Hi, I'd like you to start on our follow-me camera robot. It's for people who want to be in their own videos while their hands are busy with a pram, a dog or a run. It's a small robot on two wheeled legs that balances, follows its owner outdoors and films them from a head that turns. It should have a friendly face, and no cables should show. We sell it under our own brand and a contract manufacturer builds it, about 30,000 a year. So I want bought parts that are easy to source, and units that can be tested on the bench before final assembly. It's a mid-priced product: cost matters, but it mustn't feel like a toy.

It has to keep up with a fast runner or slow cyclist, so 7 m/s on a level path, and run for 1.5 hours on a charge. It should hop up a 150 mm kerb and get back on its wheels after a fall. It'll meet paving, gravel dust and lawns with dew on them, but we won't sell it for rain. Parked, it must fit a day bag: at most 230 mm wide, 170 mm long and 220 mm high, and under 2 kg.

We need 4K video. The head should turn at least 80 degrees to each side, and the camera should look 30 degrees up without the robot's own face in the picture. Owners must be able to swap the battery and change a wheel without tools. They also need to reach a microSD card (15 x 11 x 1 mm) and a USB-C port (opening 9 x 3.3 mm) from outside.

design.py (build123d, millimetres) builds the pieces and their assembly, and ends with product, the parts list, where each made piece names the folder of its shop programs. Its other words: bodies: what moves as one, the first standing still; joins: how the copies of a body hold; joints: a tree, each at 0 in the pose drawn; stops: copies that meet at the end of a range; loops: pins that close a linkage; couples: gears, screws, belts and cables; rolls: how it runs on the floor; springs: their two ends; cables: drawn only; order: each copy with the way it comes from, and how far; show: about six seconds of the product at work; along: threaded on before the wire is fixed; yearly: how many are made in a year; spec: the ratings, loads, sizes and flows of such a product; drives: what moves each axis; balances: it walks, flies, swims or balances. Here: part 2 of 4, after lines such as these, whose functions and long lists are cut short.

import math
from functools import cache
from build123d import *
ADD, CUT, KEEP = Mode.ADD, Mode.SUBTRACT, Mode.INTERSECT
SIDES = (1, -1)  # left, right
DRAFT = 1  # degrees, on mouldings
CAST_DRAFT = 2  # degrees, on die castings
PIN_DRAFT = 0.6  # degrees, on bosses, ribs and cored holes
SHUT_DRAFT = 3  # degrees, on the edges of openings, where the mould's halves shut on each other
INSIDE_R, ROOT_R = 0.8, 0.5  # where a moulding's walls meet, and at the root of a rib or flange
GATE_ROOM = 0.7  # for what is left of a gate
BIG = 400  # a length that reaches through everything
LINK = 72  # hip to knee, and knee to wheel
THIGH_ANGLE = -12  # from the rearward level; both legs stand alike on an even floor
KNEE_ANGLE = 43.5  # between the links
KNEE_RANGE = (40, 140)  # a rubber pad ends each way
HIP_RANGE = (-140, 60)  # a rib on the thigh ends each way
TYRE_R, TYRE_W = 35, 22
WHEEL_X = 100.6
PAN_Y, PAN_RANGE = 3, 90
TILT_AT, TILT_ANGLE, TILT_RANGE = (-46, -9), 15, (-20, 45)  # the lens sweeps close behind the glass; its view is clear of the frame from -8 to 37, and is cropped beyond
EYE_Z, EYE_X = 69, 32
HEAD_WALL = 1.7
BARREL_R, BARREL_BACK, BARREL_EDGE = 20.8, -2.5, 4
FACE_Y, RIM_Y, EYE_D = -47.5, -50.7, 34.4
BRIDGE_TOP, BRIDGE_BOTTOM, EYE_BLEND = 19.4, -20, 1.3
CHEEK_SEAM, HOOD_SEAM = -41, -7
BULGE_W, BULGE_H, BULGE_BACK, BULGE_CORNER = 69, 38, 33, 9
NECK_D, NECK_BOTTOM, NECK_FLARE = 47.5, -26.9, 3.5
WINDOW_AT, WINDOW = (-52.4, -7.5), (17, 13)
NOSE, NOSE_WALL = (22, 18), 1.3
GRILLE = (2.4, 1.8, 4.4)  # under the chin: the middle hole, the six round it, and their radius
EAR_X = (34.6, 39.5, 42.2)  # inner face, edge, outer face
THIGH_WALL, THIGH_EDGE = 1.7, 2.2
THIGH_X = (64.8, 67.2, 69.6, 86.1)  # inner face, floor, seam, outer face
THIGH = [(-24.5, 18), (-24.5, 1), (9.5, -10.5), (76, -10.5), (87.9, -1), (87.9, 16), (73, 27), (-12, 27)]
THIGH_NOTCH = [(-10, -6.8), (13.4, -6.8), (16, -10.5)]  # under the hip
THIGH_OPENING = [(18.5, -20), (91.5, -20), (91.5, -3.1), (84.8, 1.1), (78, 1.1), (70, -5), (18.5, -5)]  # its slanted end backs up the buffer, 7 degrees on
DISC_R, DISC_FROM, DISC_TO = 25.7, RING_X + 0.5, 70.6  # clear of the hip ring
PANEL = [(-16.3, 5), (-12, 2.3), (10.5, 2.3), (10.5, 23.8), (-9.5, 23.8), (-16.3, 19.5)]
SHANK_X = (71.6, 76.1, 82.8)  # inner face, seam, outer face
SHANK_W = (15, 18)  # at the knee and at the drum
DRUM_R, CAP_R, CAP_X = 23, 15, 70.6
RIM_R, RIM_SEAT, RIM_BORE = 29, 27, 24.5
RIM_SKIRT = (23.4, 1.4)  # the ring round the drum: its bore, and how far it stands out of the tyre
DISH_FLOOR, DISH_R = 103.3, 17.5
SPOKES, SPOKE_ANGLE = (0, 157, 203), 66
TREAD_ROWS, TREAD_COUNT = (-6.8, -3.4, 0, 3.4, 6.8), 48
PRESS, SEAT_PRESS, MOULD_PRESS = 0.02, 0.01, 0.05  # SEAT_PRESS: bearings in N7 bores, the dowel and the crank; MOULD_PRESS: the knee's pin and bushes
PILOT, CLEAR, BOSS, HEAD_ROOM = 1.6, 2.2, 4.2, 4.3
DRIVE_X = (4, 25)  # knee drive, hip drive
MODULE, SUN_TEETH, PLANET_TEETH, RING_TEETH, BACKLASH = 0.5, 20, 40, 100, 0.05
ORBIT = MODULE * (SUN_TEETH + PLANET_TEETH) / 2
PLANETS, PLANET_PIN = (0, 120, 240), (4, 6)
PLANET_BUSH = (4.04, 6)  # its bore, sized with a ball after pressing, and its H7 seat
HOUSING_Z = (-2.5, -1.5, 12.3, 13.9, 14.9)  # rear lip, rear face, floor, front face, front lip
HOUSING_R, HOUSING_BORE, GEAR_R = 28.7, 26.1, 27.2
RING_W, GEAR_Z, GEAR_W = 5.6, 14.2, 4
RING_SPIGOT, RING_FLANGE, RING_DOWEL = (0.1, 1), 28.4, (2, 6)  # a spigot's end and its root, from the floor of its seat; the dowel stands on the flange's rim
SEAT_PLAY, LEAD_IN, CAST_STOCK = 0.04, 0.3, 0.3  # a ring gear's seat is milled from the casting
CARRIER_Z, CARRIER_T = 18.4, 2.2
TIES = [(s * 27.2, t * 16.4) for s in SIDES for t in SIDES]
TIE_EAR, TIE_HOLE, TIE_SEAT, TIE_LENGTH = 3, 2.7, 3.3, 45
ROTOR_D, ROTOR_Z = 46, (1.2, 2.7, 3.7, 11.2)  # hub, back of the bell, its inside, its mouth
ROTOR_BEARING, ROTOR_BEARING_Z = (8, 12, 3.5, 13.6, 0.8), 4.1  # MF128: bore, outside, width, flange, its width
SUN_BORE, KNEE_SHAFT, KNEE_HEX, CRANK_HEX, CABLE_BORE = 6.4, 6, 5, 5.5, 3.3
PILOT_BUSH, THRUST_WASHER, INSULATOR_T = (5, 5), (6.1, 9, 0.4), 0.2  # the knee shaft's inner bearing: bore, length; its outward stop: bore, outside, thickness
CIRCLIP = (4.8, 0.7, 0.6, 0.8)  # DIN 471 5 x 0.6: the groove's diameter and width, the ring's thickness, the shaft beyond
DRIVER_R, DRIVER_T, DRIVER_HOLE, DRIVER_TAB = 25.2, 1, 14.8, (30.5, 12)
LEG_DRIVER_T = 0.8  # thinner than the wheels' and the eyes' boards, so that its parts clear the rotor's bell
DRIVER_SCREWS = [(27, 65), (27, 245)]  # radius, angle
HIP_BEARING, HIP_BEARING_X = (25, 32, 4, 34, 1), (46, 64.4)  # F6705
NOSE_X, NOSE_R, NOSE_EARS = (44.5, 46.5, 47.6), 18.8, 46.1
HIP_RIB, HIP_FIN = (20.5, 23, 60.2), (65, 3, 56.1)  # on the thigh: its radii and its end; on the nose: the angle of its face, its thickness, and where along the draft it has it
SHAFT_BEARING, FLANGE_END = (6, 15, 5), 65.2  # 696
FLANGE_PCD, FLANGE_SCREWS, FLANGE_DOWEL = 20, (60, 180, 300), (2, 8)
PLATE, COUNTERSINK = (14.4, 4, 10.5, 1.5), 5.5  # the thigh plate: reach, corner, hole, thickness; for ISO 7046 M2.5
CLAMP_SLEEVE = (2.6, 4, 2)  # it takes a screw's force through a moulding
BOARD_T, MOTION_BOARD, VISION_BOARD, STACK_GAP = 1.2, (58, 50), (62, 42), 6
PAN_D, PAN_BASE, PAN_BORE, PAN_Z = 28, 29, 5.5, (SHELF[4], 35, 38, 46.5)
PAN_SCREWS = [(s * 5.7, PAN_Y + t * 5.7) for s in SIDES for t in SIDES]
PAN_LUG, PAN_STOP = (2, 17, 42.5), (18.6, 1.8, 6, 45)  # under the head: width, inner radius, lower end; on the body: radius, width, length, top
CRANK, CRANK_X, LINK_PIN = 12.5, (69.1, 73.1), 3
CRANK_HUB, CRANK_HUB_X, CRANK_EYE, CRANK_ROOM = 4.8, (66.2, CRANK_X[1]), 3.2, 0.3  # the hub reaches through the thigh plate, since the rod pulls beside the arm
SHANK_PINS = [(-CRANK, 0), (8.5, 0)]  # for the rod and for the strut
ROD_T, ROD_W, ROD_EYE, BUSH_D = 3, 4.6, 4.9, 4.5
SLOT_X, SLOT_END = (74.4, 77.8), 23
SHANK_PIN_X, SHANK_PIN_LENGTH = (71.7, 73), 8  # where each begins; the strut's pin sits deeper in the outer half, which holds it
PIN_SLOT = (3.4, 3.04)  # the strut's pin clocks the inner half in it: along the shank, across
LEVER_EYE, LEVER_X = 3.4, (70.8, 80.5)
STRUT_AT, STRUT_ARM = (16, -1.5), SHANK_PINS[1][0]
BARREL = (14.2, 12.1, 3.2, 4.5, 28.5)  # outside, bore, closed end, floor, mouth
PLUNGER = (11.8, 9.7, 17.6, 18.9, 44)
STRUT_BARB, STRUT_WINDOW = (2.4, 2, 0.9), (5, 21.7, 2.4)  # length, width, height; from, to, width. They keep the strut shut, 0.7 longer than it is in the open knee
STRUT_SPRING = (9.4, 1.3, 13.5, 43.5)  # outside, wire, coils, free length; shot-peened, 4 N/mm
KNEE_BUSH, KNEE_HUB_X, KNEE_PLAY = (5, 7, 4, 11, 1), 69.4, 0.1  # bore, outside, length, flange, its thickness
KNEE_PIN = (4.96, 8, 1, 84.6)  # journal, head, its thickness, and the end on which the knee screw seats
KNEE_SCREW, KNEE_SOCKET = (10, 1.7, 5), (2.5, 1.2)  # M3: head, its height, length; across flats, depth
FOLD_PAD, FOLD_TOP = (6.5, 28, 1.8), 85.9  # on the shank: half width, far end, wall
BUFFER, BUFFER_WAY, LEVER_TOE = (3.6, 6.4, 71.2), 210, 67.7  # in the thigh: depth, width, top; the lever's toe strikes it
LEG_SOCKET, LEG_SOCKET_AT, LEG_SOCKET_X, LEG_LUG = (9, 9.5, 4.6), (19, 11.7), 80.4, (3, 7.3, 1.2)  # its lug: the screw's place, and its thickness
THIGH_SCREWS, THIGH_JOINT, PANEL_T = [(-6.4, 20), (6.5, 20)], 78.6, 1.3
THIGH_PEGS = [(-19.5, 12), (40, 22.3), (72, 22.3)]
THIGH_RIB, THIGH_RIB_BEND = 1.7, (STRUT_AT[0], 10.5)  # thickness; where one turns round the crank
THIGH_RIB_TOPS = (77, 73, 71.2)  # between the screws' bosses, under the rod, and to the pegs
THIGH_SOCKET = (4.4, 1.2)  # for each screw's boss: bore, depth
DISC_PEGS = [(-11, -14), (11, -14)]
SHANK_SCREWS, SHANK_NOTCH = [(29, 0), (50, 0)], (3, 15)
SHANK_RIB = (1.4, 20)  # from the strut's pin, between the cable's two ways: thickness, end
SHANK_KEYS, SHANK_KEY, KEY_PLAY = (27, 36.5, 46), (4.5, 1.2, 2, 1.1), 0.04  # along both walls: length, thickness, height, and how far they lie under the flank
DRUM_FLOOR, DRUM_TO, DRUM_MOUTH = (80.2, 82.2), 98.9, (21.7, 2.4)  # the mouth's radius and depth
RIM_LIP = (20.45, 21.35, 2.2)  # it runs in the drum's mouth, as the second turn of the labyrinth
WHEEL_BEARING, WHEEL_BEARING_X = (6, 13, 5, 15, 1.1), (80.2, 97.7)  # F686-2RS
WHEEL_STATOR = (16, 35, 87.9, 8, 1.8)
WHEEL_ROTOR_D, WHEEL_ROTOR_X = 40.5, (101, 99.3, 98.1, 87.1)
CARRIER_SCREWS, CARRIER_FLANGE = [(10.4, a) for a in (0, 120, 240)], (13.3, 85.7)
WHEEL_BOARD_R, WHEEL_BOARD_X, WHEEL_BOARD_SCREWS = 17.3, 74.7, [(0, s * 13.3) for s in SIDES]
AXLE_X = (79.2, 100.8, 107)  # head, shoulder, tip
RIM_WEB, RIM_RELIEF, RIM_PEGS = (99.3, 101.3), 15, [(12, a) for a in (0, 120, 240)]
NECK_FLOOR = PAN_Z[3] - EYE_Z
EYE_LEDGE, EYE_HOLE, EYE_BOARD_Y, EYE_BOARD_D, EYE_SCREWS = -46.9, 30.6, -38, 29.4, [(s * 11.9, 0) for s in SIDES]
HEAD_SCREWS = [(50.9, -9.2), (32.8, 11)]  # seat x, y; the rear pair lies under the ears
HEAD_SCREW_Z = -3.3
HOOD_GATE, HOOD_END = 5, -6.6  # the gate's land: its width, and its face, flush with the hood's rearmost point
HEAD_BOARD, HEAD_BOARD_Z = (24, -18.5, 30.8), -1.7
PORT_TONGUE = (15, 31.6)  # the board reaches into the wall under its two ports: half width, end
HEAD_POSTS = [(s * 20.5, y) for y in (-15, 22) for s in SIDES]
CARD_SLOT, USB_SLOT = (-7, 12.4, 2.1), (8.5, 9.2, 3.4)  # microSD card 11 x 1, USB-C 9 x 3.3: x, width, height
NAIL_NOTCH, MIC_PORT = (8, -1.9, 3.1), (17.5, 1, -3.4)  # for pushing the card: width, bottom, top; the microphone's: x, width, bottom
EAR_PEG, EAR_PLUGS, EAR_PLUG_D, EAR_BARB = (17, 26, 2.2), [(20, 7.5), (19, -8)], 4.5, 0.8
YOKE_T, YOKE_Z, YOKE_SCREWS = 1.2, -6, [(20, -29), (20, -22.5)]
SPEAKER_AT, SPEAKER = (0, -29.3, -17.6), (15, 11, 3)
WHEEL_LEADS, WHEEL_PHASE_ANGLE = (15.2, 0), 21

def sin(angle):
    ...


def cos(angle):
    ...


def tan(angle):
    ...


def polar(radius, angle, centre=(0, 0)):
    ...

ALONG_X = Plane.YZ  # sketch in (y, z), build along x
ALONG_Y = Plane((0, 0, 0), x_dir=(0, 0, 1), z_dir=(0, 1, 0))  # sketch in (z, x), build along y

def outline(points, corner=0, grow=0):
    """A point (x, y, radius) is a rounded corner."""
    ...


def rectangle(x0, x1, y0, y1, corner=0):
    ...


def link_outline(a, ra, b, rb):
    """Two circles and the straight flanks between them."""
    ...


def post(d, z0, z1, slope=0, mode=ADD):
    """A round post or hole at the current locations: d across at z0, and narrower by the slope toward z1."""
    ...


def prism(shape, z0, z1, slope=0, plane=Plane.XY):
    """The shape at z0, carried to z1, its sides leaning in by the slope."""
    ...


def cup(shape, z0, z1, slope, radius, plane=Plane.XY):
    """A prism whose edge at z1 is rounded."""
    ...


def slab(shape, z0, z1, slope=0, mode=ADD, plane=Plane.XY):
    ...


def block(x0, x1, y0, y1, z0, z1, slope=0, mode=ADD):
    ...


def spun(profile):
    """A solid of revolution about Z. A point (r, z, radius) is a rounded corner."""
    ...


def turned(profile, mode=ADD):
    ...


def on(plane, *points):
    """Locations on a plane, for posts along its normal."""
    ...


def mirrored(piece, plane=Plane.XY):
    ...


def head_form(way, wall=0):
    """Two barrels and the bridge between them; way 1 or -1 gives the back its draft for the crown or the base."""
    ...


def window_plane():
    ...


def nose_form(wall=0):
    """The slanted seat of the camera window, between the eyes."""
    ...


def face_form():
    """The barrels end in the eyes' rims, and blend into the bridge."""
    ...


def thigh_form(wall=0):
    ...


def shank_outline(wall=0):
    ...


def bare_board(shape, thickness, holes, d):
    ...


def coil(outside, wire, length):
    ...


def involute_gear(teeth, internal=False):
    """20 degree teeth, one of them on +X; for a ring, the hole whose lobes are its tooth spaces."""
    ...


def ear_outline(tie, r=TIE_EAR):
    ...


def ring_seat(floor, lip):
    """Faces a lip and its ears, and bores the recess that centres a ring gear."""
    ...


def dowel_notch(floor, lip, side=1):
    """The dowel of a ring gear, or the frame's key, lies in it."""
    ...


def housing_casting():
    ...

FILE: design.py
@cache
def make_motor_housing():
    with BuildPart() as housing:
        add(housing_casting())
        ring_seat(HOUSING_Z[3], HOUSING_Z[4])
        ring_seat(HOUSING_Z[1], HOUSING_Z[0])
        post(ROTOR_BEARING[1] - SEAT_PRESS, 0, HOUSING_Z[4], mode=CUT)
        with Locations(*TIES):
            post(TIE_HOLE, 0, HOUSING_Z[4], mode=CUT)
        with Locations(*(polar(*p) for p in DRIVER_SCREWS)):
            post(1.6, 0, LEG_DRIVER_T + 4, mode=CUT)
    return housing.part


@cache
def make_ring_gear(spigot=GEAR_R, seat=RING_DOWEL[0] - PRESS):
    """The tie screws clamp its flange; a ground spigot on each side centres the next housing."""
    end, root = RING_SPIGOT
    with BuildPart() as ring:
        with BuildSketch(Plane.XY.offset(root)):
            Circle(RING_FLANGE)
            for tie in TIES:
                add(ear_outline(tie))
            with Locations(*TIES):
                Circle(TIE_HOLE / 2, mode=CUT)
            with Locations((RING_FLANGE, 0)):
                Circle(RING_DOWEL[0] + 0.1)
                Circle(seat / 2, mode=CUT)
        extrude(amount=RING_W - 2 * root)
        post(2 * spigot, end, RING_W - end)
        extrude(involute_gear(RING_TEETH, True), amount=RING_W, dir=(0, 0, 1), mode=CUT)
    return ring.part


@cache
def make_planet_gear(bore=PLANET_BUSH[1]):
    with BuildPart() as planet:
        with BuildSketch():
            add(involute_gear(PLANET_TEETH))
            Circle(bore / 2, mode=CUT)
        extrude(amount=GEAR_W)
    return planet.part


SUN_COLLAR = 8.7


@cache
def make_sun_shaft():
    r, bore, start = ROTOR_BEARING[0] / 2, SUN_BORE / 2, ROTOR_Z[0]
    with BuildPart() as sun:
        extrude(involute_gear(SUN_TEETH).moved(Pos(0, 0, GEAR_Z)), amount=GEAR_W, dir=(0, 0, 1))
        turned([(0, start), (r - 0.3, start), (r, start + 0.3), (r, HOUSING_Z[3]), (SUN_COLLAR / 2, HOUSING_Z[3]), (SUN_COLLAR / 2, GEAR_Z), (0, GEAR_Z)])
        post(2 * bore, 0, GEAR_Z + GEAR_W, mode=CUT)
    return sun.part


def bush_profile(bore, seat, length, lead=0.2):
    """A bush for pressing, with a lead-in at each end, outside and inside."""
    r, big = bore / 2, (seat + PRESS) / 2
    return [(r, lead), (r + lead, 0), (big - lead, 0), (big, lead), (big, length - lead), (big - lead, length), (r + lead, length), (r, length - lead)]


@cache
def make_pilot_bush():
    """In the knee drive's sun gear, under its teeth: the inner end of the knee shaft runs in it."""
    return spun(bush_profile(PILOT_BUSH[0], SUN_BORE, PILOT_BUSH[1]))


def hexagon(across):
    with BuildSketch() as shape:
        RegularPolygon(across / 2, 6, major_radius=False)
    return shape.sketch


KNEE_HUB = (9.2, 3.3)


@cache
def make_knee_carrier(socket=KNEE_HEX, seat=PLANET_PIN[0] - PRESS):
    with BuildPart() as carrier:
        with BuildSketch():
            for angle in PLANETS:
                add(link_outline((0, 0), 7.5, polar(ORBIT, angle), 4))
        extrude(amount=CARRIER_T)
        post(KNEE_HUB[0], 0, KNEE_HUB[1])
        slab(hexagon(socket), 0, KNEE_HUB[1], mode=CUT)
        with Locations(*(polar(ORBIT, a) for a in PLANETS)):
            post(seat, 0, CARRIER_T, mode=CUT)
    return carrier.part


PILOT_BUSH_X, KNEE_CARRIER_X, KNEE_JOURNAL = DRIVE_X[0] + GEAR_Z + GEAR_W - PILOT_BUSH[1], DRIVE_X[0] + CARRIER_Z, PILOT_BUSH[0] - 0.04
KNEE_SHAFT_X, KNEE_STUB = (PILOT_BUSH_X - 0.2, CRANK_X[1] + CIRCLIP[1] + CIRCLIP[3]), 5
KNEE_HEXAGONS = ((KNEE_CARRIER_X, KNEE_CARRIER_X + KNEE_HUB[1], KNEE_HEX + PRESS), (*CRANK_HUB_X, CRANK_HEX + SEAT_PRESS))  # from, to, across flats


@cache
def make_knee_shaft():
    """Hollow for the wheel's cable. It runs in the pilot bush and a ball bearing; hexagons drive the carrier and the crank, which a circlip keeps on.
    Inward the crank's spacer stops it on the bearing, outward the carrier's hub on the thrust washer."""
    (start, end), r, stub, shoulder = KNEE_SHAFT_X, KNEE_SHAFT / 2, KNEE_STUB / 2, CRANK_X[1]
    groove, land, journal = CIRCLIP[0] / 2, shoulder + CIRCLIP[1], KNEE_JOURNAL / 2
    with BuildPart() as shaft:
        turned([(CABLE_BORE / 2, start), (journal - LEAD_IN, start), (journal, start + LEAD_IN), (journal, KNEE_CARRIER_X), (r, KNEE_CARRIER_X + r - journal), (r, shoulder),
                (groove, shoulder), (groove, land), (stub, land), (stub, end - 0.15), (stub - 0.15, end), (CABLE_BORE / 2, end)])
        for z0, z1, across in KNEE_HEXAGONS:
            with BuildSketch(Plane.XY.offset(z0)):
                Circle(r + 1)
                add(hexagon(across), mode=CUT)
            extrude(amount=z1 - z0, mode=CUT)
    return shaft.part


NOSE_LIP, NOSE_END = NOSE_X[0] - RING_SPIGOT[1], HIP_BEARING_X[1] - HIP_BEARING[4]


@cache
def nose_casting():
    face, flange, step = NOSE_X
    _, seat, _, rim, rim_w = HIP_BEARING
    inner = HIP_BEARING_X[0]
    with BuildPart() as nose:
        turned([(GEAR_R - CAST_STOCK, NOSE_LIP - CAST_STOCK), (HOUSING_R - 0.2, NOSE_LIP - CAST_STOCK), (HOUSING_R - 0.3, flange - 0.7), (HOUSING_R - 1, flange), (22.2, flange), (21.8, step), (NOSE_R, step),
                (NOSE_R - 0.55, NOSE_END), (seat / 2 + LEAD_IN, NOSE_END), (seat / 2 - 0.7, NOSE_END - 1), (seat / 2 - 0.3, inner + rim_w), (rim / 2 + 0.3, inner + rim_w), (rim / 2 + 0.3, inner),
                (19.6, inner), (19.7, face), (GEAR_R - CAST_STOCK - 0.05, face)])
        for tie in TIES:
            slab(ear_outline(tie), NOSE_LIP - CAST_STOCK, NOSE_EARS, CAST_DRAFT)
        post(2 * (GEAR_R - CAST_STOCK), NOSE_LIP - CAST_STOCK, face, CAST_DRAFT, CUT)
        for side in SIDES:  # the hip's two stops; the right nose is turned half round, so it has two notches
            fin = rectangle(NOSE_R - 1, HIP_RIB[1], 0, side * HIP_FIN[1]).rotate(Axis.Z, 90 + side * (HIP_FIN[0] - 90))
            for end, slope in ((flange, -DRAFT), (NOSE_END - 0.2, DRAFT)):
                slab(fin, HIP_FIN[2], end, slope)
            add(dowel_notch(face, NOSE_LIP, side), mode=CUT)
    return nose.part


@cache
def make_hip_nose():
    with BuildPart() as nose:
        add(nose_casting())
        ring_seat(NOSE_X[0], NOSE_LIP)
        post(HIP_BEARING[1] - SEAT_PRESS, NOSE_X[0], NOSE_END, mode=CUT)
        with Locations(*TIES):
            post(TIE_HOLE, NOSE_LIP, NOSE_EARS, mode=CUT)
    return nose.part


FLANGE_R, FLANGE_BORE = 18.6, 11


def flange_profile():
    back, r, seat = DRIVE_X[1] + CARRIER_Z, HIP_BEARING[0] / 2, (SHAFT_BEARING[1] - SEAT_PRESS) / 2
    floor = FLANGE_END - SHAFT_BEARING[2]
    return [(FLANGE_BORE / 2, back), (FLANGE_R, back), (FLANGE_R, back + CARRIER_T), (r + 0.8, back + CARRIER_T), (r + 0.8, HIP_BEARING_X[0]), (r, HIP_BEARING_X[0]),
            (r, FLANGE_END - 0.3), (r - 0.3, FLANGE_END), (seat + 0.3, FLANGE_END), (seat, FLANGE_END - 0.3), (seat, floor), (FLANGE_BORE / 2, floor)]


@cache
def make_hip_flange():
    """The hip drive's planet carrier, on which the thigh is screwed."""
    with BuildPart() as flange:
        turned(flange_profile())
        with Locations(*(polar(ORBIT, a) for a in PLANETS)):
            post(PLANET_PIN[0] - PRESS, 0, HIP_BEARING_X[0], mode=CUT)
        with Locations(*(polar(FLANGE_PCD / 2, a) for a in FLANGE_SCREWS)):
            post(2.5, 0, FLANGE_END, mode=CUT)
        with Locations((FLANGE_PCD / 2, 0)):
            post(FLANGE_DOWEL[0] - SEAT_PRESS, 0, FLANGE_END, mode=CUT)
    return flange.part


def leg_driver_outline():
    with BuildSketch() as shape:
        Circle(DRIVER_R)
        add(rectangle(-DRIVER_TAB[0], 0, -DRIVER_TAB[1] / 2, DRIVER_TAB[1] / 2, 1))
        for p in DRIVER_SCREWS:
            add(link_outline((0, 0), 2.7, polar(*p), 2.7))
        fillet([v for v in shape.vertices() if abs(math.hypot(v.X, v.Y) - DRIVER_R) < 0.01 and abs(v.Y) > 1], 0.6)
        Circle(DRIVER_HOLE / 2, mode=CUT)
    return shape.sketch


@cache
def make_leg_driver_board():
    return bare_board(leg_driver_outline(), LEG_DRIVER_T, [polar(*p) for p in DRIVER_SCREWS], 1.8)


@cache
def make_board_insulator():
    """A film on the back of the hip's driver board, where the knee's carrier passes."""
    return spun([(DRIVER_HOLE / 2, 0), (DRIVER_R - 1, 0), (DRIVER_R - 1, INSULATOR_T), (DRIVER_HOLE / 2, INSULATOR_T)])


# ---------------------------------------------------------------- thigh

def thigh_opening():
    """The underside is open from the strut to behind the knee, wider toward the floor."""
    return prism(outline(THIGH_OPENING), SHANK_X[2] + 0.8, THIGH_X[1], -SHUT_DRAFT)


@cache
def thigh_footprint(wall=0):
    """The thigh's outline at its seam."""
    (u0, v0), (u1, v1), v = *THIGH[1:3], THIGH_NOTCH[0][1]
    corner = (u0 + (u1 - u0) * (v - v0) / (v1 - v0), v)
    return outline([*THIGH[:2], corner, *THIGH_NOTCH[1:], *THIGH[3:]], max(THIGH_EDGE - wall, 0.6), -wall)


PLATE_SCREWS, PLATE_DOWEL = [polar(FLANGE_PCD / 2, a + 90) for a in FLANGE_SCREWS], (0, FLANGE_PCD / 2)
PLATE_FACE = THIGH_X[1] + PLATE[3]


def plate_corners(grow=0):
    return [(*polar(PLATE[0] + grow / cos(30), a), PLATE[1] + grow) for a in range(30, 360, 60)]


@cache
def make_thigh_plate():
    """The flange screws draw it down on three sleeves in the thigh's floor, which it holds all round the hip."""
    with BuildPart() as plate:
        slab(outline(plate_corners()), 0, PLATE[3])
        Hole(PLATE[2] / 2)
        with Locations(PLATE_DOWEL):
            Hole(FLANGE_DOWEL[0] / 2)
        with Locations(*((*p, PLATE[3]) for p in PLATE_SCREWS)):
            CounterSinkHole(TIE_HOLE / 2, COUNTERSINK / 2, counter_sink_angle=90)
    return plate.part


def sector(r0, r1, start, end):
    with BuildSketch() as shape:
        with BuildLine():
            inner, outer = (CenterArc((0, 0), r, start, (end - start) % 360) for r in (r0, r1))
            Line(inner @ 0, outer @ 0)
            Line(inner @ 1, outer @ 1)
        make_face()
    return shape.sketch


BUFFER_PLACE = Pos(*polar(LEVER_EYE, BUFFER_WAY, polar(CRANK, KNEE_RANGE[1], (LINK, 0)))) * Rot(0, 0, BUFFER_WAY)
LEG_SOCKET_SCREW = (LEG_SOCKET_AT[0] + LEG_LUG[0], LEG_SOCKET_AT[1] + LEG_LUG[1])
THIGH_RIBS = ([THIGH_SCREWS, (THIGH_SCREWS[1], LEG_SOCKET_SCREW)], [(THIGH_SCREWS[1], THIGH_RIB_BEND), (THIGH_RIB_BEND, STRUT_AT)],
              [(THIGH_PEGS[0], THIGH_SCREWS[0]), (LEG_SOCKET_SCREW, THIGH_PEGS[1])])  # their ends, by height


@cache
def make_knee_buffer():
    """It stops the opening knee."""
    depth, width, top = BUFFER
    return prism(rectangle(0, depth, -width / 2, width / 2, 0.6), THIGH_X[1], top, PIN_DRAFT)


def buffer_seat():
    """A wall behind the buffer, between two cheeks that run out into the floor."""
    (depth, width, top), floor = BUFFER, THIGH_X[1]
    with BuildPart() as seat:
        block(depth, depth + 2.2, -width / 2 - 1, width / 2 + 1, floor, top, PIN_DRAFT)
        for side in SIDES:
            block(depth / 2, depth + 9, side * (width / 2 + 0.05), side * (width / 2 + 1.6), floor, top, PIN_DRAFT)
        split(bisect_by=Plane((depth + 1, 0, top), z_dir=(1, 0, 2)), keep=Keep.BOTTOM)
    return seat.part.moved(BUFFER_PLACE)


@cache
def make_left_inner_thigh():
    back, floor, seam, _ = THIGH_X
    with BuildPart() as thigh:
        extrude(thigh_footprint().moved(Pos(0, 0, back)), amount=seam - back, dir=(0, 0, 1))
        chamfer(edges().group_by(Axis.Z)[0], 1.2)
        turned([(0, floor), (DISC_R, floor), (DISC_R - (floor - DISC_FROM) * tan(DRAFT), DISC_FROM), (DISC_R - 1.6, DISC_FROM),
                (DISC_R - 1.6 - (back - DISC_FROM) * tan(PIN_DRAFT), back), (0, back)])  # its skirt covers the hip nose as far as the body's ring
        extrude(thigh_footprint(THIGH_WALL).moved(Pos(0, 0, floor)), amount=5, dir=(0, 0, 1), mode=CUT)
        add(thigh_opening(), mode=CUT)
        slab(outline(plate_corners(0.2)), floor, seam, mode=CUT)
        post(HIP_BEARING[0] + 2.2, back, HIP_BEARING_X[1])  # bears on the hip bearing's inner ring
        post(HIP_BEARING[0] + 0.06, DISC_FROM, FLANGE_END, mode=CUT)
        post(SHAFT_BEARING[1] - 3, DISC_FROM, floor, mode=CUT)  # its edge keeps the knee shaft's bearing in
        slab(sector(*HIP_RIB[:2], 180 - HIP_FIN[0] - HIP_RANGE[0] - THIGH_ANGLE, HIP_FIN[0] - HIP_RANGE[1] - THIGH_ANGLE), back, HIP_RIB[2], PIN_DRAFT)  # its ends meet the nose's fins
        with Locations(*PLATE_SCREWS):
            post(CLAMP_SLEEVE[1], FLANGE_END, floor, mode=CUT)
        with Locations(PLATE_DOWEL, *DISC_PEGS):
            post(FLANGE_DOWEL[0], DISC_FROM, floor, mode=CUT)
        for runs, top in zip(THIGH_RIBS, THIGH_RIB_TOPS):  # they tie the bosses together round the hip, and bring the outer half's load down to the plate
            for a, b in runs:
                slab(link_outline(a, THIGH_RIB / 2, b, THIGH_RIB / 2), floor, top, PIN_DRAFT)
        for places, top in ((THIGH_SCREWS, THIGH_JOINT), ([LEG_SOCKET_SCREW], LEG_SOCKET_X - LEG_LUG[2] / 2)):
            with Locations(*places):
                post(BOSS + 0.3, floor, top, PIN_DRAFT)
                post(PILOT + 0.15, top, seam, PIN_DRAFT, CUT)
        with Locations(*THIGH_PEGS):
            post(4.4, floor, seam + 2, PIN_DRAFT)
            post(2, seam + 2, floor, mode=CUT)
        with Locations(STRUT_AT):
            post(6, floor, SHANK_X[1] - 2.7, PIN_DRAFT)
            post(LINK_PIN - PRESS, floor - 0.6, SHANK_X[1], mode=CUT)
        add(buffer_seat())
        with Locations((LINK, 0)):
            post(KNEE_BUSH[3] - 0.6, floor, KNEE_HUB_X - KNEE_PLAY, DRAFT)
            post(KNEE_BUSH[0], back, seam, mode=CUT)
            post(KNEE_PIN[1] + 0.3, back, back + KNEE_PIN[2], DRAFT, CUT)
    return thigh.part


def panel_prism(grow):
    return prism(outline(PANEL, max(2.2 + grow, 0.6), grow), THIGH_JOINT, BIG / 4, -PIN_DRAFT)


PANEL_SEAT, THIGH_SEAT, KNEE_DISH, FOLD_FLAT = 83.2, 81.1, 7.4, (47.5, 59.5)
PANEL_FOOT, PANEL_GATE = PANEL_SEAT - 1.2, polar(1.9, 90, THIGH_SCREWS[0])


@cache
def make_left_outer_thigh():
    _, floor, seam, face = THIGH_X
    with BuildPart() as thigh:
        add(thigh_form())
        with BuildPart(mode=CUT):  # the room; the wall is thicker under the panel
            add(thigh_form(THIGH_WALL))
            with BuildPart(mode=CUT):
                block(-BIG, PANEL[2][0] + 2, -BIG, BIG, THIGH_JOINT + 0.5, face)
                add(thigh_form(THIGH_WALL).moved(Pos(0, 0, -1.1)), mode=CUT)
        split(bisect_by=Plane.XY.offset(seam))
        add(panel_prism(-1.6), mode=CUT)
        with BuildPart():  # bosses
            for x, y in THIGH_SCREWS:
                slab(link_outline((x, y), 3.2, (x, y + 6), 3.2), THIGH_JOINT, face, -PIN_DRAFT)
            with Locations(*THIGH_SCREWS):
                post(THIGH_SOCKET[0] + 2.2, THIGH_JOINT - THIGH_SOCKET[1], face, -PIN_DRAFT)
            x, y = THIGH_SCREWS[0]
            slab(link_outline((x, y), 4.4, (x, y + 6), 4.4), PANEL_SEAT - 2.4, face, -PIN_DRAFT)
            with Locations(*THIGH_PEGS):
                post(3.6, seam + 2, face, -PIN_DRAFT)
                post(1.8, seam + 2, floor + 1)
            with Locations(STRUT_AT):
                post(5.8, SHANK_X[1] + 2.7, face, -PIN_DRAFT)
            with Locations((LINK, 0)):
                post(15.4, SHANK_X[2] + 0.4, face)
                post(KNEE_BUSH[3] - 0.6, SHANK_X[2] + KNEE_PLAY, face)
            with BuildPart(mode=CUT):
                block(-BIG, BIG, -BIG, BIG, seam + 3, face + 1)
                add(thigh_form(THIGH_WALL / 2), mode=CUT)
        with BuildPart(mode=CUT):  # the panel's recess
            add(panel_prism(0))
            add(thigh_form(PANEL_T), mode=CUT)
        with Locations(*THIGH_SCREWS):
            post(CLEAR, THIGH_JOINT, face, mode=CUT)
            post(THIGH_SOCKET[0], THIGH_JOINT, THIGH_JOINT - THIGH_SOCKET[1], -PIN_DRAFT, CUT)  # the inner half's bosses stand in these, and keep the shear off the screws
        post(2 * (CRANK_HUB + CRANK_ROOM), CRANK_X[1] + CRANK_ROOM, seam, -PIN_DRAFT, CUT)  # clear of the crank's hub
        with Locations(THIGH_SCREWS[0]):
            post(HEAD_ROOM + 2.2, PANEL_FOOT, face, -DRAFT, CUT)
        with Locations(PANEL_GATE):  # clear of the panel's gate
            post(2.4, PANEL_FOOT, PANEL_FOOT - GATE_ROOM, SHUT_DRAFT, CUT)
        with Locations(THIGH_SCREWS[1]):
            post(HEAD_ROOM, THIGH_SEAT, face, -DRAFT, CUT)
        with Locations(STRUT_AT):
            post(LINK_PIN + 0.04, seam, face - 2.5, mode=CUT)
        with Locations((LINK, 0)):
            turned([(0, KNEE_PIN[3]), (KNEE_SCREW[0] / 2 + 0.7, KNEE_PIN[3], 1), (KNEE_DISH, face, 2), (KNEE_DISH + 2, face), (KNEE_DISH + 2, face + 1), (0, face + 1)], CUT)
            post(KNEE_BUSH[0], seam, face, mode=CUT)
        add(thigh_opening(), mode=CUT)
        slab(rectangle(*FOLD_FLAT, THIGH[2][1], THIGH[2][1] + 2.6, 0.6), SHANK_X[2] + 0.8, FOLD_TOP, DRAFT)  # the shank's pad meets this flat
    return thigh.part


@cache
def make_left_thigh_panel():
    with BuildPart() as panel:
        add(thigh_form())
        add(thigh_form(PANEL_T), mode=CUT)
        with BuildPart():
            with Locations(THIGH_SCREWS[0]):
                post(HEAD_ROOM + 2, PANEL_FOOT, THIGH_X[3], -DRAFT)
            add(thigh_form(PANEL_T / 2), mode=KEEP)
        add(panel_prism(-0.15), mode=KEEP)
        with Locations(THIGH_SCREWS[0]):
            post(HEAD_ROOM - 0.2, PANEL_SEAT, THIGH_X[3] + 1, -DRAFT, CUT)
            post(CLEAR, THIGH_JOINT, THIGH_X[3], mode=CUT)
    return panel.part


DISC_RECESS = (19.5, -10, 0.7)  # radius, its straight edge, depth


@cache
def make_left_hip_disc():
    """The lid of the drum under the thigh's root."""
    floor = THIGH_X[1]
    with BuildPart() as disc:
        turned([(0, floor), (DISC_R, floor), (DISC_R - 0.7, DISC_TO, 3), (0, DISC_TO)])
        with BuildSketch(Plane.XY.offset(floor)):
            add(thigh_footprint(-0.15))
            add(rectangle(-BIG, BIG, -0.5, BIG))
            add(rectangle(20, BIG, -12, BIG))
        extrude(amount=5, mode=CUT)
        with BuildSketch(mode=Mode.PRIVATE) as recess:
            Circle(DISC_RECESS[0])
            add(outline([(-30, DISC_RECESS[1] + 2.5), (10, DISC_RECESS[1]), (22, -22), (-30, -22)]), mode=KEEP)
            fillet(recess.vertices(), 2.2)
        slab(recess.sketch, DISC_TO, DISC_TO - DISC_RECESS[2], 55, CUT)
        slab(outline(plate_corners(0.2)), floor, PLATE_FACE + 0.2, mode=CUT)
        with Locations(*DISC_PEGS):
            post(FLANGE_DOWEL[0] - 0.2, floor, floor - 2.2)
    return disc.part


@cache
def make_right_inner_thigh():
    return mirrored(make_left_inner_thigh())


@cache
def make_right_outer_thigh():
    return mirrored(make_left_outer_thigh())


@cache
def make_right_thigh_panel():
    return mirrored(make_left_thigh_panel())


@cache
def make_right_hip_disc():
    return mirrored(make_left_hip_disc())


@cache
def make_crank(socket=CRANK_HEX, bore=LINK_PIN - PRESS):
    with BuildPart() as crank:
        slab(link_outline((0, 0), CRANK_EYE + 0.6, (CRANK, 0), CRANK_EYE + 0.6), *CRANK_X)
        post(2 * CRANK_HUB, *CRANK_HUB_X)
        slab(hexagon(socket), *CRANK_HUB_X, mode=CUT)
        with Locations((CRANK, 0)):
            post(2 * CRANK_EYE, CRANK_X[1], SLOT_X[0])
            post(bore, 0, BIG, mode=CUT)
    return crank.part


def rod_corners():
    """Two eyes and the bar between them, which is set off to clear the strut, before the corners are rounded."""
    half = ROD_EYE - 1.2
    eye = [(-half, half), (-half, -half), (ROD_EYE - 2, -half), (ROD_EYE + 3, half - ROD_W)]
    return eye + [(LINK - x, y) for x, y in eye[::-1]]


@cache
def make_knee_rod():
    with BuildPart() as rod:
        with BuildSketch():
            add(outline(rod_corners(), ROD_EYE - 1.4))
            with Locations((0, 0), (LINK, 0)):
                Circle(BUSH_D / 2, mode=CUT)
        extrude(amount=ROD_T)
    return rod.part


def strut_bore(size):
    _, bore, _, floor, mouth = size
    with BuildPart() as room:
        with on(ALONG_X, (0, 0)):
            post(bore, floor, mouth, -0.5)
    return room.part


def strut_cup(size, eye_t, neck):
    """A cup along X with an eye at the origin."""
    outside, _, end, _, mouth = size
    with BuildPart() as cup:
        with on(ALONG_X, (0, 0)):
            turned([(0, end), (outside / 2, end, 0.8), (outside / 2, mouth), (0, mouth)])
        add(strut_bore(size), mode=CUT)
        with BuildSketch():
            Circle(2.9)
            add(rectangle(0, end + 0.5, -neck / 2, neck / 2))
            Circle((LINK_PIN + 0.1) / 2, mode=CUT)
        extrude(amount=eye_t / 2, both=True)
        chamfer([e for e in edges().filter_by(GeomType.CIRCLE) if e.radius < LINK_PIN * 0.6 and e.is_closed], eye_t / 10)
    return cup.part


@cache
def make_strut_barrel():
    start, end, width = STRUT_WINDOW
    with BuildPart() as barrel:
        add(strut_cup(BARREL, 5, 5))
        block(start, end, -width / 2, width / 2, -BARREL[0], BARREL[0], mode=CUT)
    return barrel.part


@cache
def make_strut_plunger():
    (length, width, height), r, mouth = STRUT_BARB, PLUNGER[0] / 2, PLUNGER[4]
    with BuildPart() as plunger:
        add(strut_cup(PLUNGER, 3, 3))
        with BuildSketch(Plane.XZ):
            Polygon((mouth - length, r - 0.4), (mouth, r - 0.4), (mouth, r - 0.1), (mouth - length + 0.5, r + height), (mouth - length, r + height), align=None)
            mirror(about=Plane.XZ)
        extrude(amount=width / 2, both=True)
    return plunger.part


STRUT_PIN = polar(STRUT_ARM, 180 + KNEE_ANGLE, (LINK, 0))
STRUT_LENGTH = math.dist(STRUT_AT, STRUT_PIN)
STRUT_ANGLE = math.degrees(math.atan2(STRUT_PIN[1] - STRUT_AT[1], STRUT_PIN[0] - STRUT_AT[0]))
STRUT_SPRING_LENGTH = STRUT_LENGTH - BARREL[3] - PLUNGER[3]


@cache
def make_knee_spring():
    return coil(*STRUT_SPRING[:2], STRUT_SPRING_LENGTH)


KNEE_TAP, KNEE_SHOULDER = KNEE_SCREW[2] + 1.5, KNEE_HUB_X - 2 * KNEE_PLAY


@cache
def make_knee_pin():
    (journal, head, thickness, end), back, seat = KNEE_PIN, THIGH_X[0], (KNEE_BUSH[0] + MOULD_PRESS) / 2
    r, shoulder = journal / 2, KNEE_SHOULDER
    with BuildPart() as pin:
        turned([(0, back), (head / 2, back), (head / 2, back + thickness), (seat, back + thickness), (seat, shoulder), (r, shoulder), (r, end - LEAD_IN), (r - LEAD_IN, end), (0, end)])
        post(3, end, end - KNEE_TAP, mode=CUT)
    return pin.part

@cache
def make_knee_screw():
    """The head bears on z = 0."""
    head, height, length = KNEE_SCREW
    with BuildPart() as piece:
        turned([(0, -length), (1.15, -length), (1.5, 0.35 - length), (1.5, 0), (head / 2, 0), (head / 2, height - 0.6), (head / 2 - 1, height), (0, height)])
        slab(hexagon(KNEE_SOCKET[0]), height, height - KNEE_SOCKET[1], mode=CUT)
    return piece.part


# ---------------------------------------------------------------- shank and wheel

def shank_half(face, slot, lever):
    """What both halves share: the arm, still solid, the fork for rod and strut, and the lever."""
    seam = SHANK_X[1]
    with BuildPart() as half:
        slab(shank_outline(), seam, face, DRAFT)
        fillet(edges().group_by(Axis.Z)[-1 if face > seam else 0], 1.2)
        block(-20, SLOT_END, -20, 20, seam, slot, mode=CUT)
        slab(link_outline((0, 0), 6, (-CRANK, 0), LEVER_EYE), slot, lever)
        with Locations((STRUT_ARM, 0)):
            post(2 * LEVER_EYE, slot, lever)
    return half.part


def shank_channel(start, depth):
    add(cup(link_outline((start + 5.8, 0), 5.8, (LINK, 0), SHANK_W[1] / 2 - THIGH_WALL), SHANK_X[1], depth, DRAFT, INSIDE_R), mode=CUT)


def shank_keys(play=0):
    """Tabs on the outer half's walls sit in pockets of the inner half's, so that the two twist as one tube."""
    length, thickness, _, skin = SHANK_KEY
    with BuildSketch() as keys:
        with Locations(*((x, 0) for x in SHANK_KEYS)):
            Rectangle(length + 2 * play, SHANK_W[1])
        add(shank_outline(skin - play), mode=KEEP)
        if not play:  # a pocket is open to the inside
            add(shank_outline(skin + thickness), mode=CUT)
    return keys.faces()


def shank_notch():
    return prism(rectangle(*SHANK_NOTCH, -40, 40), DRUM_FLOOR[0] + 0.8, SHANK_X[1], -SHUT_DRAFT)


def knee_bores(face, slot):
    way = 1 if face > slot else -1
    post(KNEE_BUSH[3] + 0.2, face, face - way * KNEE_BUSH[4], mode=CUT)
    post(KNEE_BUSH[1] - MOULD_PRESS, face, slot, mode=CUT)


def shank_pin_seat(k):
    with Locations(SHANK_PINS[k]):
        post(LINK_PIN - PRESS, SHANK_PIN_X[k], SHANK_PIN_X[k] + SHANK_PIN_LENGTH, mode=CUT)


def fold_outline(wall=0):
    """A wedge on the shank's face, whose flank lies on the thigh's lower edge when the knee is folded."""
    (half, end, _), angle = FOLD_PAD, KNEE_RANGE[0]
    tip = -THIGH[2][1] / sin(angle)
    shoulder = tip + half / tan(angle)
    return outline([(tip, 0), (shoulder, -half), (end, -half), (end, half), (shoulder, half)], 2.3 - wall, -wall)


FOLD_CORE = ((23.2, 0), 3.6, FOLD_TOP - THIGH_WALL)  # the pocket that keeps the boss's wall even


@cache
def make_fold_pad():
    """A band round the boss on the shank; it stops the folding knee, on either leg."""
    with BuildPart() as pad:
        slab(fold_outline(), SHANK_X[2], FOLD_TOP, PIN_DRAFT)
        slab(fold_outline(FOLD_PAD[2]), SHANK_X[2], FOLD_TOP, PIN_DRAFT, CUT)
    return pad.part


@cache
def make_outer_shank():
    _, seam, face = SHANK_X
    room = DRUM_R - THIGH_WALL
    with BuildPart() as shank:
        add(shank_half(face, SLOT_X[1], LEVER_X[1]))
        with Locations((LINK, 0)):
            post(2 * DRUM_R, seam, DRUM_TO, DRAFT)
        fillet([e for e in edges(Select.NEW) if e.center().Z > seam + 0.1], 2)
        slab(fold_outline(FOLD_PAD[2]), face, FOLD_TOP, PIN_DRAFT)
        shank_channel(STRUT_ARM + 2.8, DRUM_FLOOR[0] + 0.8)
        for key in shank_keys():
            slab(key, seam, face - 1, -PIN_DRAFT)
            slab(key, seam, seam - SHANK_KEY[2], PIN_DRAFT)
        with Locations(FOLD_CORE[0]):
            post(FOLD_CORE[1], DRUM_FLOOR[0], FOLD_CORE[2], DRAFT, CUT)
        with BuildPart(mode=CUT):  # the cable's way in, on either side; it lies under the face before the flank meets the stop
            add(shank_notch())
            slab(link_outline((0, 0), SHANK_W[0] / 2 - 0.4, (STRUT_ARM, 0), LEVER_EYE - 0.1), seam, face, -PIN_DRAFT, CUT)
        slab(link_outline(SHANK_PINS[1], SHANK_RIB[0] / 2, (SHANK_RIB[1], 0), SHANK_RIB[0] / 2), face - 1, SLOT_X[1], PIN_DRAFT)  # it bridges the cable's way in
        with Locations((LINK, 0)):
            for mouth, floor in zip((seam, DRUM_TO), DRUM_FLOOR):
                turned([(0, mouth), (room, mouth), (room - abs(floor - mouth) * tan(DRAFT), floor, INSIDE_R), (0, floor)], CUT)
            post(2 * DRUM_MOUTH[0], DRUM_TO, DRUM_TO - DRUM_MOUTH[1], 2 * DRAFT, CUT)
            post(WHEEL_STATOR[0] + 0.1, seam, DRUM_TO, mode=CUT)
            with Locations(*(polar(*p) for p in CARRIER_SCREWS)):
                post(TIE_HOLE, seam, DRUM_TO, mode=CUT)
            with Locations(WHEEL_LEADS):  # sealed with silicone round the leads
                post(3.6, seam, DRUM_FLOOR[1], mode=CUT)
            with Locations(*WHEEL_BOARD_SCREWS):
                post(BOSS, WHEEL_BOARD_X + DRIVER_T, DRUM_FLOOR[0], -PIN_DRAFT)
                post(PILOT, WHEEL_BOARD_X, DRUM_FLOOR[1] - 1, mode=CUT)
        with Locations(*SHANK_SCREWS):
            post(BOSS, seam, face - 1, -PIN_DRAFT)
            post(PILOT + 0.1, seam, face - 1, mode=CUT)
        knee_bores(face, SLOT_X[1])
        for k in (0, 1):
            shank_pin_seat(k)
    return shank.part


SHANK_SEAT = 73.3


@cache
def make_inner_shank():
    face, seam, _ = SHANK_X
    with BuildPart() as shank:
        add(shank_half(face, SLOT_X[0], LEVER_X[0]))
        post(SHANK_W[0] - 0.6, SLOT_X[0], KNEE_HUB_X, DRAFT)
        with Locations(SHANK_PINS[0]):
            post(2 * LEVER_EYE, LEVER_X[0], LEVER_TOE, PIN_DRAFT)
        with Locations((LINK, 0)):
            turned([(0, CAP_X), (CAP_R, CAP_X, 2), (DRUM_R, seam - 0.6), (DRUM_R, seam), (0, seam)])
            turned([(0, CAP_X + 1.6), (CAP_R - 0.3, CAP_X + 1.6), (DRUM_R - THIGH_WALL, seam), (0, seam)], CUT)
        shank_channel(SLOT_END + 1.7, face + THIGH_WALL)
        for pocket in shank_keys(KEY_PLAY):
            slab(pocket, seam, seam - SHANK_KEY[2] - 0.2, PIN_DRAFT, CUT)
        with Locations(*SHANK_SCREWS):
            post(HEAD_ROOM + 2, seam, face + 1, -PIN_DRAFT)
            post(HEAD_ROOM - 0.2, SHANK_SEAT, face, -DRAFT, CUT)
            post(CLEAR, face, seam, mode=CUT)
        knee_bores(KNEE_HUB_X, SLOT_X[0])
        shank_pin_seat(0)
        with BuildSketch(Plane.XY.offset(SHANK_PIN_X[1])):
            with Locations(SHANK_PINS[1]):
                SlotOverall(*PIN_SLOT)
        extrude(amount=SHANK_PIN_LENGTH, mode=CUT)
    return shank.part


CARRIER_ENDS = (WHEEL_BEARING_X[0] + WHEEL_BEARING[4], WHEEL_BEARING_X[1] - WHEEL_BEARING[4])


@cache
def carrier_casting():
    hub, _, stack_z, _, _ = WHEEL_STATOR
    (radius, face), floor, cored = CARRIER_FLANGE, DRUM_FLOOR[1], WHEEL_BEARING[1] / 2 - CAST_STOCK
    start, end = CARRIER_ENDS[0] - CAST_STOCK, CARRIER_ENDS[1] + CAST_STOCK
    return spun([(cored, start), (hub / 2, start), (hub / 2, floor), (radius, floor), (radius - 0.15, face), (hub / 2 + 1, face), (hub / 2 + 0.9, stack_z),
                 (hub / 2 - 0.02, stack_z), (hub / 2 - 0.11, end), (cored, end), (cored - 0.45, (start + end) / 2)])


@cache
def make_stator_carrier():
    with BuildPart() as carrier:
        add(carrier_casting())
        post(BIG, *CARRIER_ENDS, mode=KEEP)  # both ends are faced, for the bearings' flanges
        post(WHEEL_BEARING[1] - SEAT_PRESS, *CARRIER_ENDS, mode=CUT)
        with Locations(*(polar(*p) for p in CARRIER_SCREWS)):
            post(2.5, DRUM_FLOOR[1], CARRIER_FLANGE[1], mode=CUT)
    return carrier.part


AXLE_HEAD = 8


def axle_profile():
    (head, shoulder, tip), r = AXLE_X, WHEEL_BEARING[0] / 2
    return [(0, head), (AXLE_HEAD / 2, head), (AXLE_HEAD / 2, WHEEL_BEARING_X[0]), (r, WHEEL_BEARING_X[0]), (r, shoulder - 0.6), (2, shoulder), (2, tip - 0.4), (1.6, tip), (0, tip)]


@cache
def make_axle():
    return spun(axle_profile())


@cache
def make_wheel_driver_board():
    with BuildSketch() as shape:
        Circle(WHEEL_BOARD_R)
    return bare_board(shape.sketch, DRIVER_T, WHEEL_BOARD_SCREWS, CLEAR)


WHEEL_FACES = (WHEEL_X - TYRE_W / 2, WHEEL_X + TYRE_W / 2)
RIM_FLANGE = WHEEL_FACES[1] - 2.2


@cache
def make_rim():
    (back, face), (web0, web1), (skirt, proud) = WHEEL_FACES, RIM_WEB, RIM_SKIRT
    with BuildPart() as rim:
        turned([(4.6, web0), (skirt - 0.15, web0, INSIDE_R), (skirt, back - proud), (RIM_SEAT - 0.27, back - proud, 0.8), (RIM_SEAT, RIM_FLANGE), (RIM_R, RIM_FLANGE), (RIM_R - 0.05, face - 1, 0.4),
                (RIM_BORE, face + 0.3, 0.4), (RIM_BORE - 0.15, web1, 1.5 * INSIDE_R), (4.6, web1)])
        post(RIM_RELIEF, web1, web1 - GATE_ROOM, 30, CUT)  # clear of the nut's gate
        turned([(RIM_LIP[0], web0), (RIM_LIP[1], web0), (RIM_LIP[1], web0 - RIM_LIP[2]), (RIM_LIP[0], web0 - RIM_LIP[2])])
        with Locations(*(polar(*p) for p in RIM_PEGS)):  # they take the torque from the rotor's bell
            post(3.4, web0, WHEEL_ROTOR_X[2])
    return rim.part


@cache
def make_wheel_nut():
    """The dish with its forked grip: it is turned by hand to change the wheel."""
    face, back = WHEEL_FACES[1], RIM_WEB[1]
    edge = RIM_BORE - 0.35
    with BuildPart() as nut:
        turned([(0, back), (DISH_R + 1, back), (edge - 0.05, face - 2.4), (edge, face), (edge - 1, face), (DISH_R, DISH_FLOOR, 1.5), (0, DISH_FLOOR)])
        with BuildPart():
            for angle in SPOKES:
                slab(link_outline((0, 0), 1.1, polar(RIM_BORE, angle), 1), face - 0.5, back + 1, -1.5)
            post(7.4, face - 0.5, back + 1, -2)
            post(5, face - 0.5, face, 30)
            turned([(0, back + 1), (DISH_R + 0.6, back + 1), (edge - 0.6, face - 1.6), (edge - 0.5, face), (0, face)], KEEP)
        post(5, back, face - 2.2, mode=CUT)
    return nut.part


TREAD = (1.6, 1.7, 0.55, 42)  # a dimple: its floor across and along the tread, its depth and its flanks


def tread_radius(z):
    return TYRE_R - max(0, abs(z) - 1.7) * 0.15


@cache
def make_tyre():
    back, face = WHEEL_FACES[0], WHEEL_FACES[1] - 0.6
    crown = [(tread_radius(z), WHEEL_X + z) for z in (-1.7, 1.7)]
    with BuildPart() as tyre:
        turned([(RIM_SEAT - 0.22, back + 0.8), (RIM_R + 1, back), (tread_radius(11), back + 0.3, 2.6), *crown, (tread_radius(10.4), face - 0.4, 2.2), (RIM_R + 0.03, face - 0.4),
                (RIM_R + 0.03, RIM_FLANGE), (RIM_SEAT + 0.03, RIM_FLANGE)])
        length, width, depth, flank = TREAD
        dimple = prism(rectangle(-length / 2, length / 2, -width / 2, width / 2), -depth, 0.3, -flank)
        places = [Rot(0, 0, 360 * (k + row % 2 / 2) / TREAD_COUNT) * Pos(tread_radius(z), 0, WHEEL_X + z) * Rot(0, 90 - math.copysign(8.5, z) * bool(z), 0)
                  for row, z in enumerate(TREAD_ROWS) for k in range(TREAD_COUNT)]
        with Locations(*places):
            add(dimple, mode=CUT)
    return tyre.part


# ---------------------------------------------------------------- head

def front_zone():
    """The face, and the hood that reaches back over the barrels."""
    lean, foot = 30 * tan(SHUT_DRAFT), HOOD_END - BARREL_R * tan(SHUT_DRAFT)  # the upright seams lean where the moulds shut
    return prism(outline([(-70, -30), (CHEEK_SEAM + lean, -30), (CHEEK_SEAM, (CHEEK_SEAM - foot) * tan(PIN_DRAFT)), (foot, 0), (foot + lean, 30), (-70, 30)]), -BIG / 2, BIG / 2, plane=ALONG_X)


def window_frustum(depth):
    return prism(rectangle(-WINDOW[0] / 2, WINDOW[0] / 2, -WINDOW[1] / 2, WINDOW[1] / 2, 1.3), 0, -depth, TILT_ANGLE + DRAFT)


def on_head_screw(k, side):
    return on(ALONG_X, (HEAD_SCREWS[k][1], HEAD_SCREW_Z))


RAIL_X = (47.6, 49.6)


@cache
def make_head_front():
    eyes = [(0, s * EYE_X) for s in SIDES]
    with BuildPart() as front:
        add(face_form())
        add(nose_form())
        add(head_form(0, HEAD_WALL), mode=CUT)
        add(nose_form(NOSE_WALL), mode=CUT)
        for side in SIDES:
            slab(rectangle(-2, 2.6, side * 48.5, side * 51.9), FACE_Y + 1, HOOD_SEAM - 0.3, PIN_DRAFT, plane=ALONG_Y)
        add(front_zone(), mode=KEEP)
        block(-HOOD_GATE / 2, HOOD_GATE / 2, HOOD_SEAM, HOOD_END, BRIDGE_TOP - HEAD_WALL, BRIDGE_TOP - HEAD_WALL / 2)  # the gate's land
        for side in SIDES:  # rails, which the side screws pass
            slab(rectangle(-5.9, 2.6, side * RAIL_X[0], side * RAIL_X[1]), FACE_Y + 1, HEAD_SCREWS[0][1] + 2.2, 0.5, plane=ALONG_Y)
            slab(rectangle(-5.4, 1, side * 48.5, side * 51), FACE_Y + 1, CHEEK_SEAM - 0.3, 0.5, plane=ALONG_Y)
            with on_head_screw(0, side):
                post(CLEAR, side * 46, side * 51, mode=CUT)
        with on(ALONG_Y, *eyes):
            post(EYE_D, EYE_LEDGE, FACE_Y - 0.1, mode=CUT)
            post(EYE_HOLE, EYE_LEDGE, FACE_Y + 3, mode=CUT)
        with Locations(window_plane().location):
            add(window_frustum(HEAD_WALL + 0.2), mode=CUT)
    return front.part


def head_notches(way):
    """For the ears, the card and a fingernail, the USB-C plug and the microphone; they straddle the seam between crown (way 1) and base (way -1), and widen toward it."""
    top = HEAD_BOARD_Z + BOARD_T
    slots = [*((x, width, top, top + height) for x, width, height in (CARD_SLOT, USB_SLOT)), (CARD_SLOT[0], *NAIL_NOTCH), (*MIC_PORT, 0)]
    notches = [*((rectangle(side * 30, side * 37, *EAR_PEG[:2]), way * EAR_PEG[2]) for side in SIDES),
               *((rectangle(x - width / 2, x + width / 2, BULGE_BACK - 3, BULGE_BACK + 2), z1 if way > 0 else z0) for x, width, z0, z1 in slots)]
    return [prism(shape, end, 0, -SHUT_DRAFT) for shape, end in notches if end]


def hood_gate_room():
    """Under the crown's front edge, for what is left of the head front's gate."""
    return prism(rectangle(-HOOD_GATE / 2 - GATE_ROOM, HOOD_GATE / 2 + GATE_ROOM, HOOD_SEAM - 1, HOOD_END + GATE_ROOM), BRIDGE_TOP - GATE_ROOM, BRIDGE_TOP - 3, -SHUT_DRAFT)


def ear_holes(at):
    with on(ALONG_X, at):
        for side in SIDES:
            post(EAR_PLUG_D, side * (BULGE_W / 2 - HEAD_WALL - 0.5), side * EAR_X[1], mode=CUT)


TAB_X = ((43.9, 47.9), (27.4, 31.4))  # the crown's tabs behind each pair of side screws


@cache
def make_head_crown():
    with BuildPart() as crown:
        add(head_form(1))
        add(head_form(1, HEAD_WALL), mode=CUT)
        split(bisect_by=Plane.XY)
        with BuildPart():  # tabs
            for side in SIDES:
                (x0, x1), y = TAB_X[0], HEAD_SCREWS[0][1]
                block(side * x0, side * x1, y - 2.4, BARREL_BACK - HEAD_WALL - 0.4, 0, HEAD_SCREW_Z - 2.8, PIN_DRAFT)
                block(side * x0, side * x1, HOOD_SEAM - 1, BARREL_BACK - 0.8, 0, BARREL_R, -PIN_DRAFT)
                (x0, x1), y = TAB_X[1], HEAD_SCREWS[1][1]
                block(side * x0, side * x1, y - 2, y + 2, HEAD_SCREW_Z - 2.8, BARREL_R, -PIN_DRAFT)
                block(side * (x1 - 1), side * (BULGE_W / 2 - 1), y - 0.6, y + 0.6, 0, BARREL_R, -PIN_DRAFT)
            with BuildPart(mode=CUT):
                block(-BIG, BIG, -BIG, BIG, 3.5, BIG)
                add(head_form(1, HEAD_WALL / 2), mode=CUT)
        add(front_zone(), mode=CUT)
        for side in SIDES:
            for k, (x0, x1) in enumerate(TAB_X):
                with on_head_screw(k, side):
                    post(PILOT, side * (x0 - 1), side * (x1 + 1), mode=CUT)
        add([*head_notches(1), hood_gate_room()], mode=CUT)
        ear_holes(EAR_PLUGS[0])
    return crown.part


PAD_X = (49.4, 31.55)  # the base's pads under each pair of side screws


@cache
def make_head_base():
    """The lower shell with the neck."""
    r, top = NECK_D / 2, BRIDGE_BOTTOM + 1.3
    (x, y, z), (u, v) = SPEAKER_AT, (side / 2 + 0.1 for side in SPEAKER[:2])
    with BuildPart() as base:
        add(head_form(-1))
        with Locations((0, PAN_Y)):
            turned([(0, NECK_BOTTOM), (r, NECK_BOTTOM), (r + 0.15, top - 2.2, 2.5), (r + NECK_FLARE, top), (r + NECK_FLARE + 0.2, top + 5), (0, top + 5)])
        add(head_form(-1, HEAD_WALL), mode=CUT)
        with Locations((0, PAN_Y)):
            room = r - HEAD_WALL
            turned([(0, NECK_FLOOR + 2), (room, NECK_FLOOR + 2, INSIDE_R), (room + 10 * tan(DRAFT), NECK_FLOOR + 12), (0, NECK_FLOOR + 12)], CUT)
            turned([(0, NECK_BOTTOM), (room, NECK_BOTTOM), (room - (NECK_FLOOR - NECK_BOTTOM) * tan(DRAFT), NECK_FLOOR, INSIDE_R), (0, NECK_FLOOR)], CUT)
        block(-PAN_LUG[0] / 2, PAN_LUG[0] / 2, PAN_Y + PAN_LUG[1], PAN_Y + r - 1, NECK_FLOOR, PAN_LUG[2] - EYE_Z, PIN_DRAFT)  # the pan's stop
        split(bisect_by=Plane.XY, keep=Keep.BOTTOM)
        with BuildPart():  # posts, pads and the speaker's seat
            with Locations(*HEAD_POSTS):
                post(BOSS, HEAD_BOARD_Z, -BARREL_R, -PIN_DRAFT)
            with Locations(*YOKE_SCREWS):
                post(BOSS, YOKE_Z, -BARREL_R, -PIN_DRAFT)
            for side in SIDES:
                for (seat, at), pad in zip(HEAD_SCREWS, PAD_X):
                    block(side * pad, side * (seat + 2), at - 3, at + 3, 0, -BARREL_R, -PIN_DRAFT)
            block(x - u - 1.2, x + u + 1.2, y - v, y + v + 1.2, z + 1, -BARREL_R, -PIN_DRAFT)
            add(head_form(-1, HEAD_WALL / 2), mode=KEEP)
            block(x - u, x + u, y - v - 1, y + v, z, z + 2, mode=CUT)
        add(front_zone(), mode=CUT)
        for places, top in ((HEAD_POSTS, HEAD_BOARD_Z), (YOKE_SCREWS, YOKE_Z)):
            with Locations(*places):
                post(PILOT + 0.1, top, top - 6.5, PIN_DRAFT, CUT)
        with Locations((0, PAN_Y)):
            post(PAN_BORE + 1, NECK_FLOOR, -10, mode=CUT)
        with Locations(*PAN_SCREWS):
            post(CLEAR, NECK_FLOOR, -10, mode=CUT)
        with Locations((x, y)):  # the speaker's grille
            post(GRILLE[0], -BARREL_R - 1, z, mode=CUT)
            with PolarLocations(GRILLE[2], 6):
                post(GRILLE[1], -BARREL_R - 1, z, mode=CUT)
        for side in SIDES:
            for k, (seat, _) in enumerate(HEAD_SCREWS):
                with on_head_screw(k, side):
                    post(HEAD_ROOM - 0.2, side * seat, side * (seat + 3), -DRAFT, CUT)
                    post(CLEAR, side * (seat - 3), side * seat, mode=CUT)
        add(head_notches(-1), mode=CUT)
        ear_holes(EAR_PLUGS[1])
        block(-PORT_TONGUE[0] - 1.5, PORT_TONGUE[0] + 1.5, BULGE_BACK - 3, PORT_TONGUE[1] + 0.2, HEAD_BOARD_Z - 0.2, 0, mode=CUT)
    return base.part


REFLECTOR_FLANGE, DIFFUSER = 1.2, (1.2, 2.4)  # the diffuser's wall and crown
REFLECTOR_FLAT = EYE_D / 2 - 0.2 - GATE_ROOM


@cache
def make_eye_diffuser():
    (wall, crown), r = DIFFUSER, EYE_D / 2 - 0.08
    with BuildPart() as diffuser:
        with BuildSketch(Plane.XZ):
            with BuildLine():
                RadiusArc((0, crown + wall), (r, wall), (r * r + crown * crown) / (2 * crown))
                Polyline((r, wall), (r, 0), (r - 1.3, 0))
                RadiusArc((r - 1.3, 0), (0, crown), -((r - 1.3) ** 2 + crown * crown) / (2 * crown))
                Line((0, crown), (0, crown + wall))
            make_face()
        revolve(axis=Axis.Z)
    return diffuser.part


def reflector_notch():
    """For what is left of the diffuser's gate."""
    top = EYE_BOARD_Y - EYE_LEDGE + REFLECTOR_FLANGE
    return prism(rectangle(-1.5, 1.5, -EYE_D, 0), top - GATE_ROOM, top, -SHUT_DRAFT)


@cache
def make_eye_reflector():
    """From the eye board at Z 0 forward to the diffuser."""
    ledge, r = EYE_BOARD_Y - EYE_LEDGE, EYE_HOLE / 2 - 0.1
    top = ledge + REFLECTOR_FLANGE
    with BuildPart() as reflector:
        turned([(0, 0), (9.3, 0), (r, ledge - 0.8), (r, ledge), (EYE_D / 2 - 0.2, ledge), (EYE_D / 2 - 0.2, top), (0, top)])
        with Locations(*EYE_SCREWS):
            post(BOSS - 0.2, 0, ledge - 0.5, -PIN_DRAFT)
        turned([(0, 0), (7.7, 0), (r - 1.4, ledge - 0.5), (r - 1.3, top), (0, top)], CUT)
        with Locations(*EYE_SCREWS):
            post(PILOT, 0, top, mode=CUT)
        block(-EYE_D / 2, EYE_D / 2, REFLECTOR_FLAT, EYE_D, ledge, top, mode=CUT)  # the gate lies on this flat
        add(reflector_notch(), mode=CUT)
    return reflector.part


@cache
def make_eye_board():
    with BuildSketch() as shape:
        Circle(EYE_BOARD_D / 2)
    return bare_board(shape.sketch, DRIVER_T, EYE_SCREWS, CLEAR)
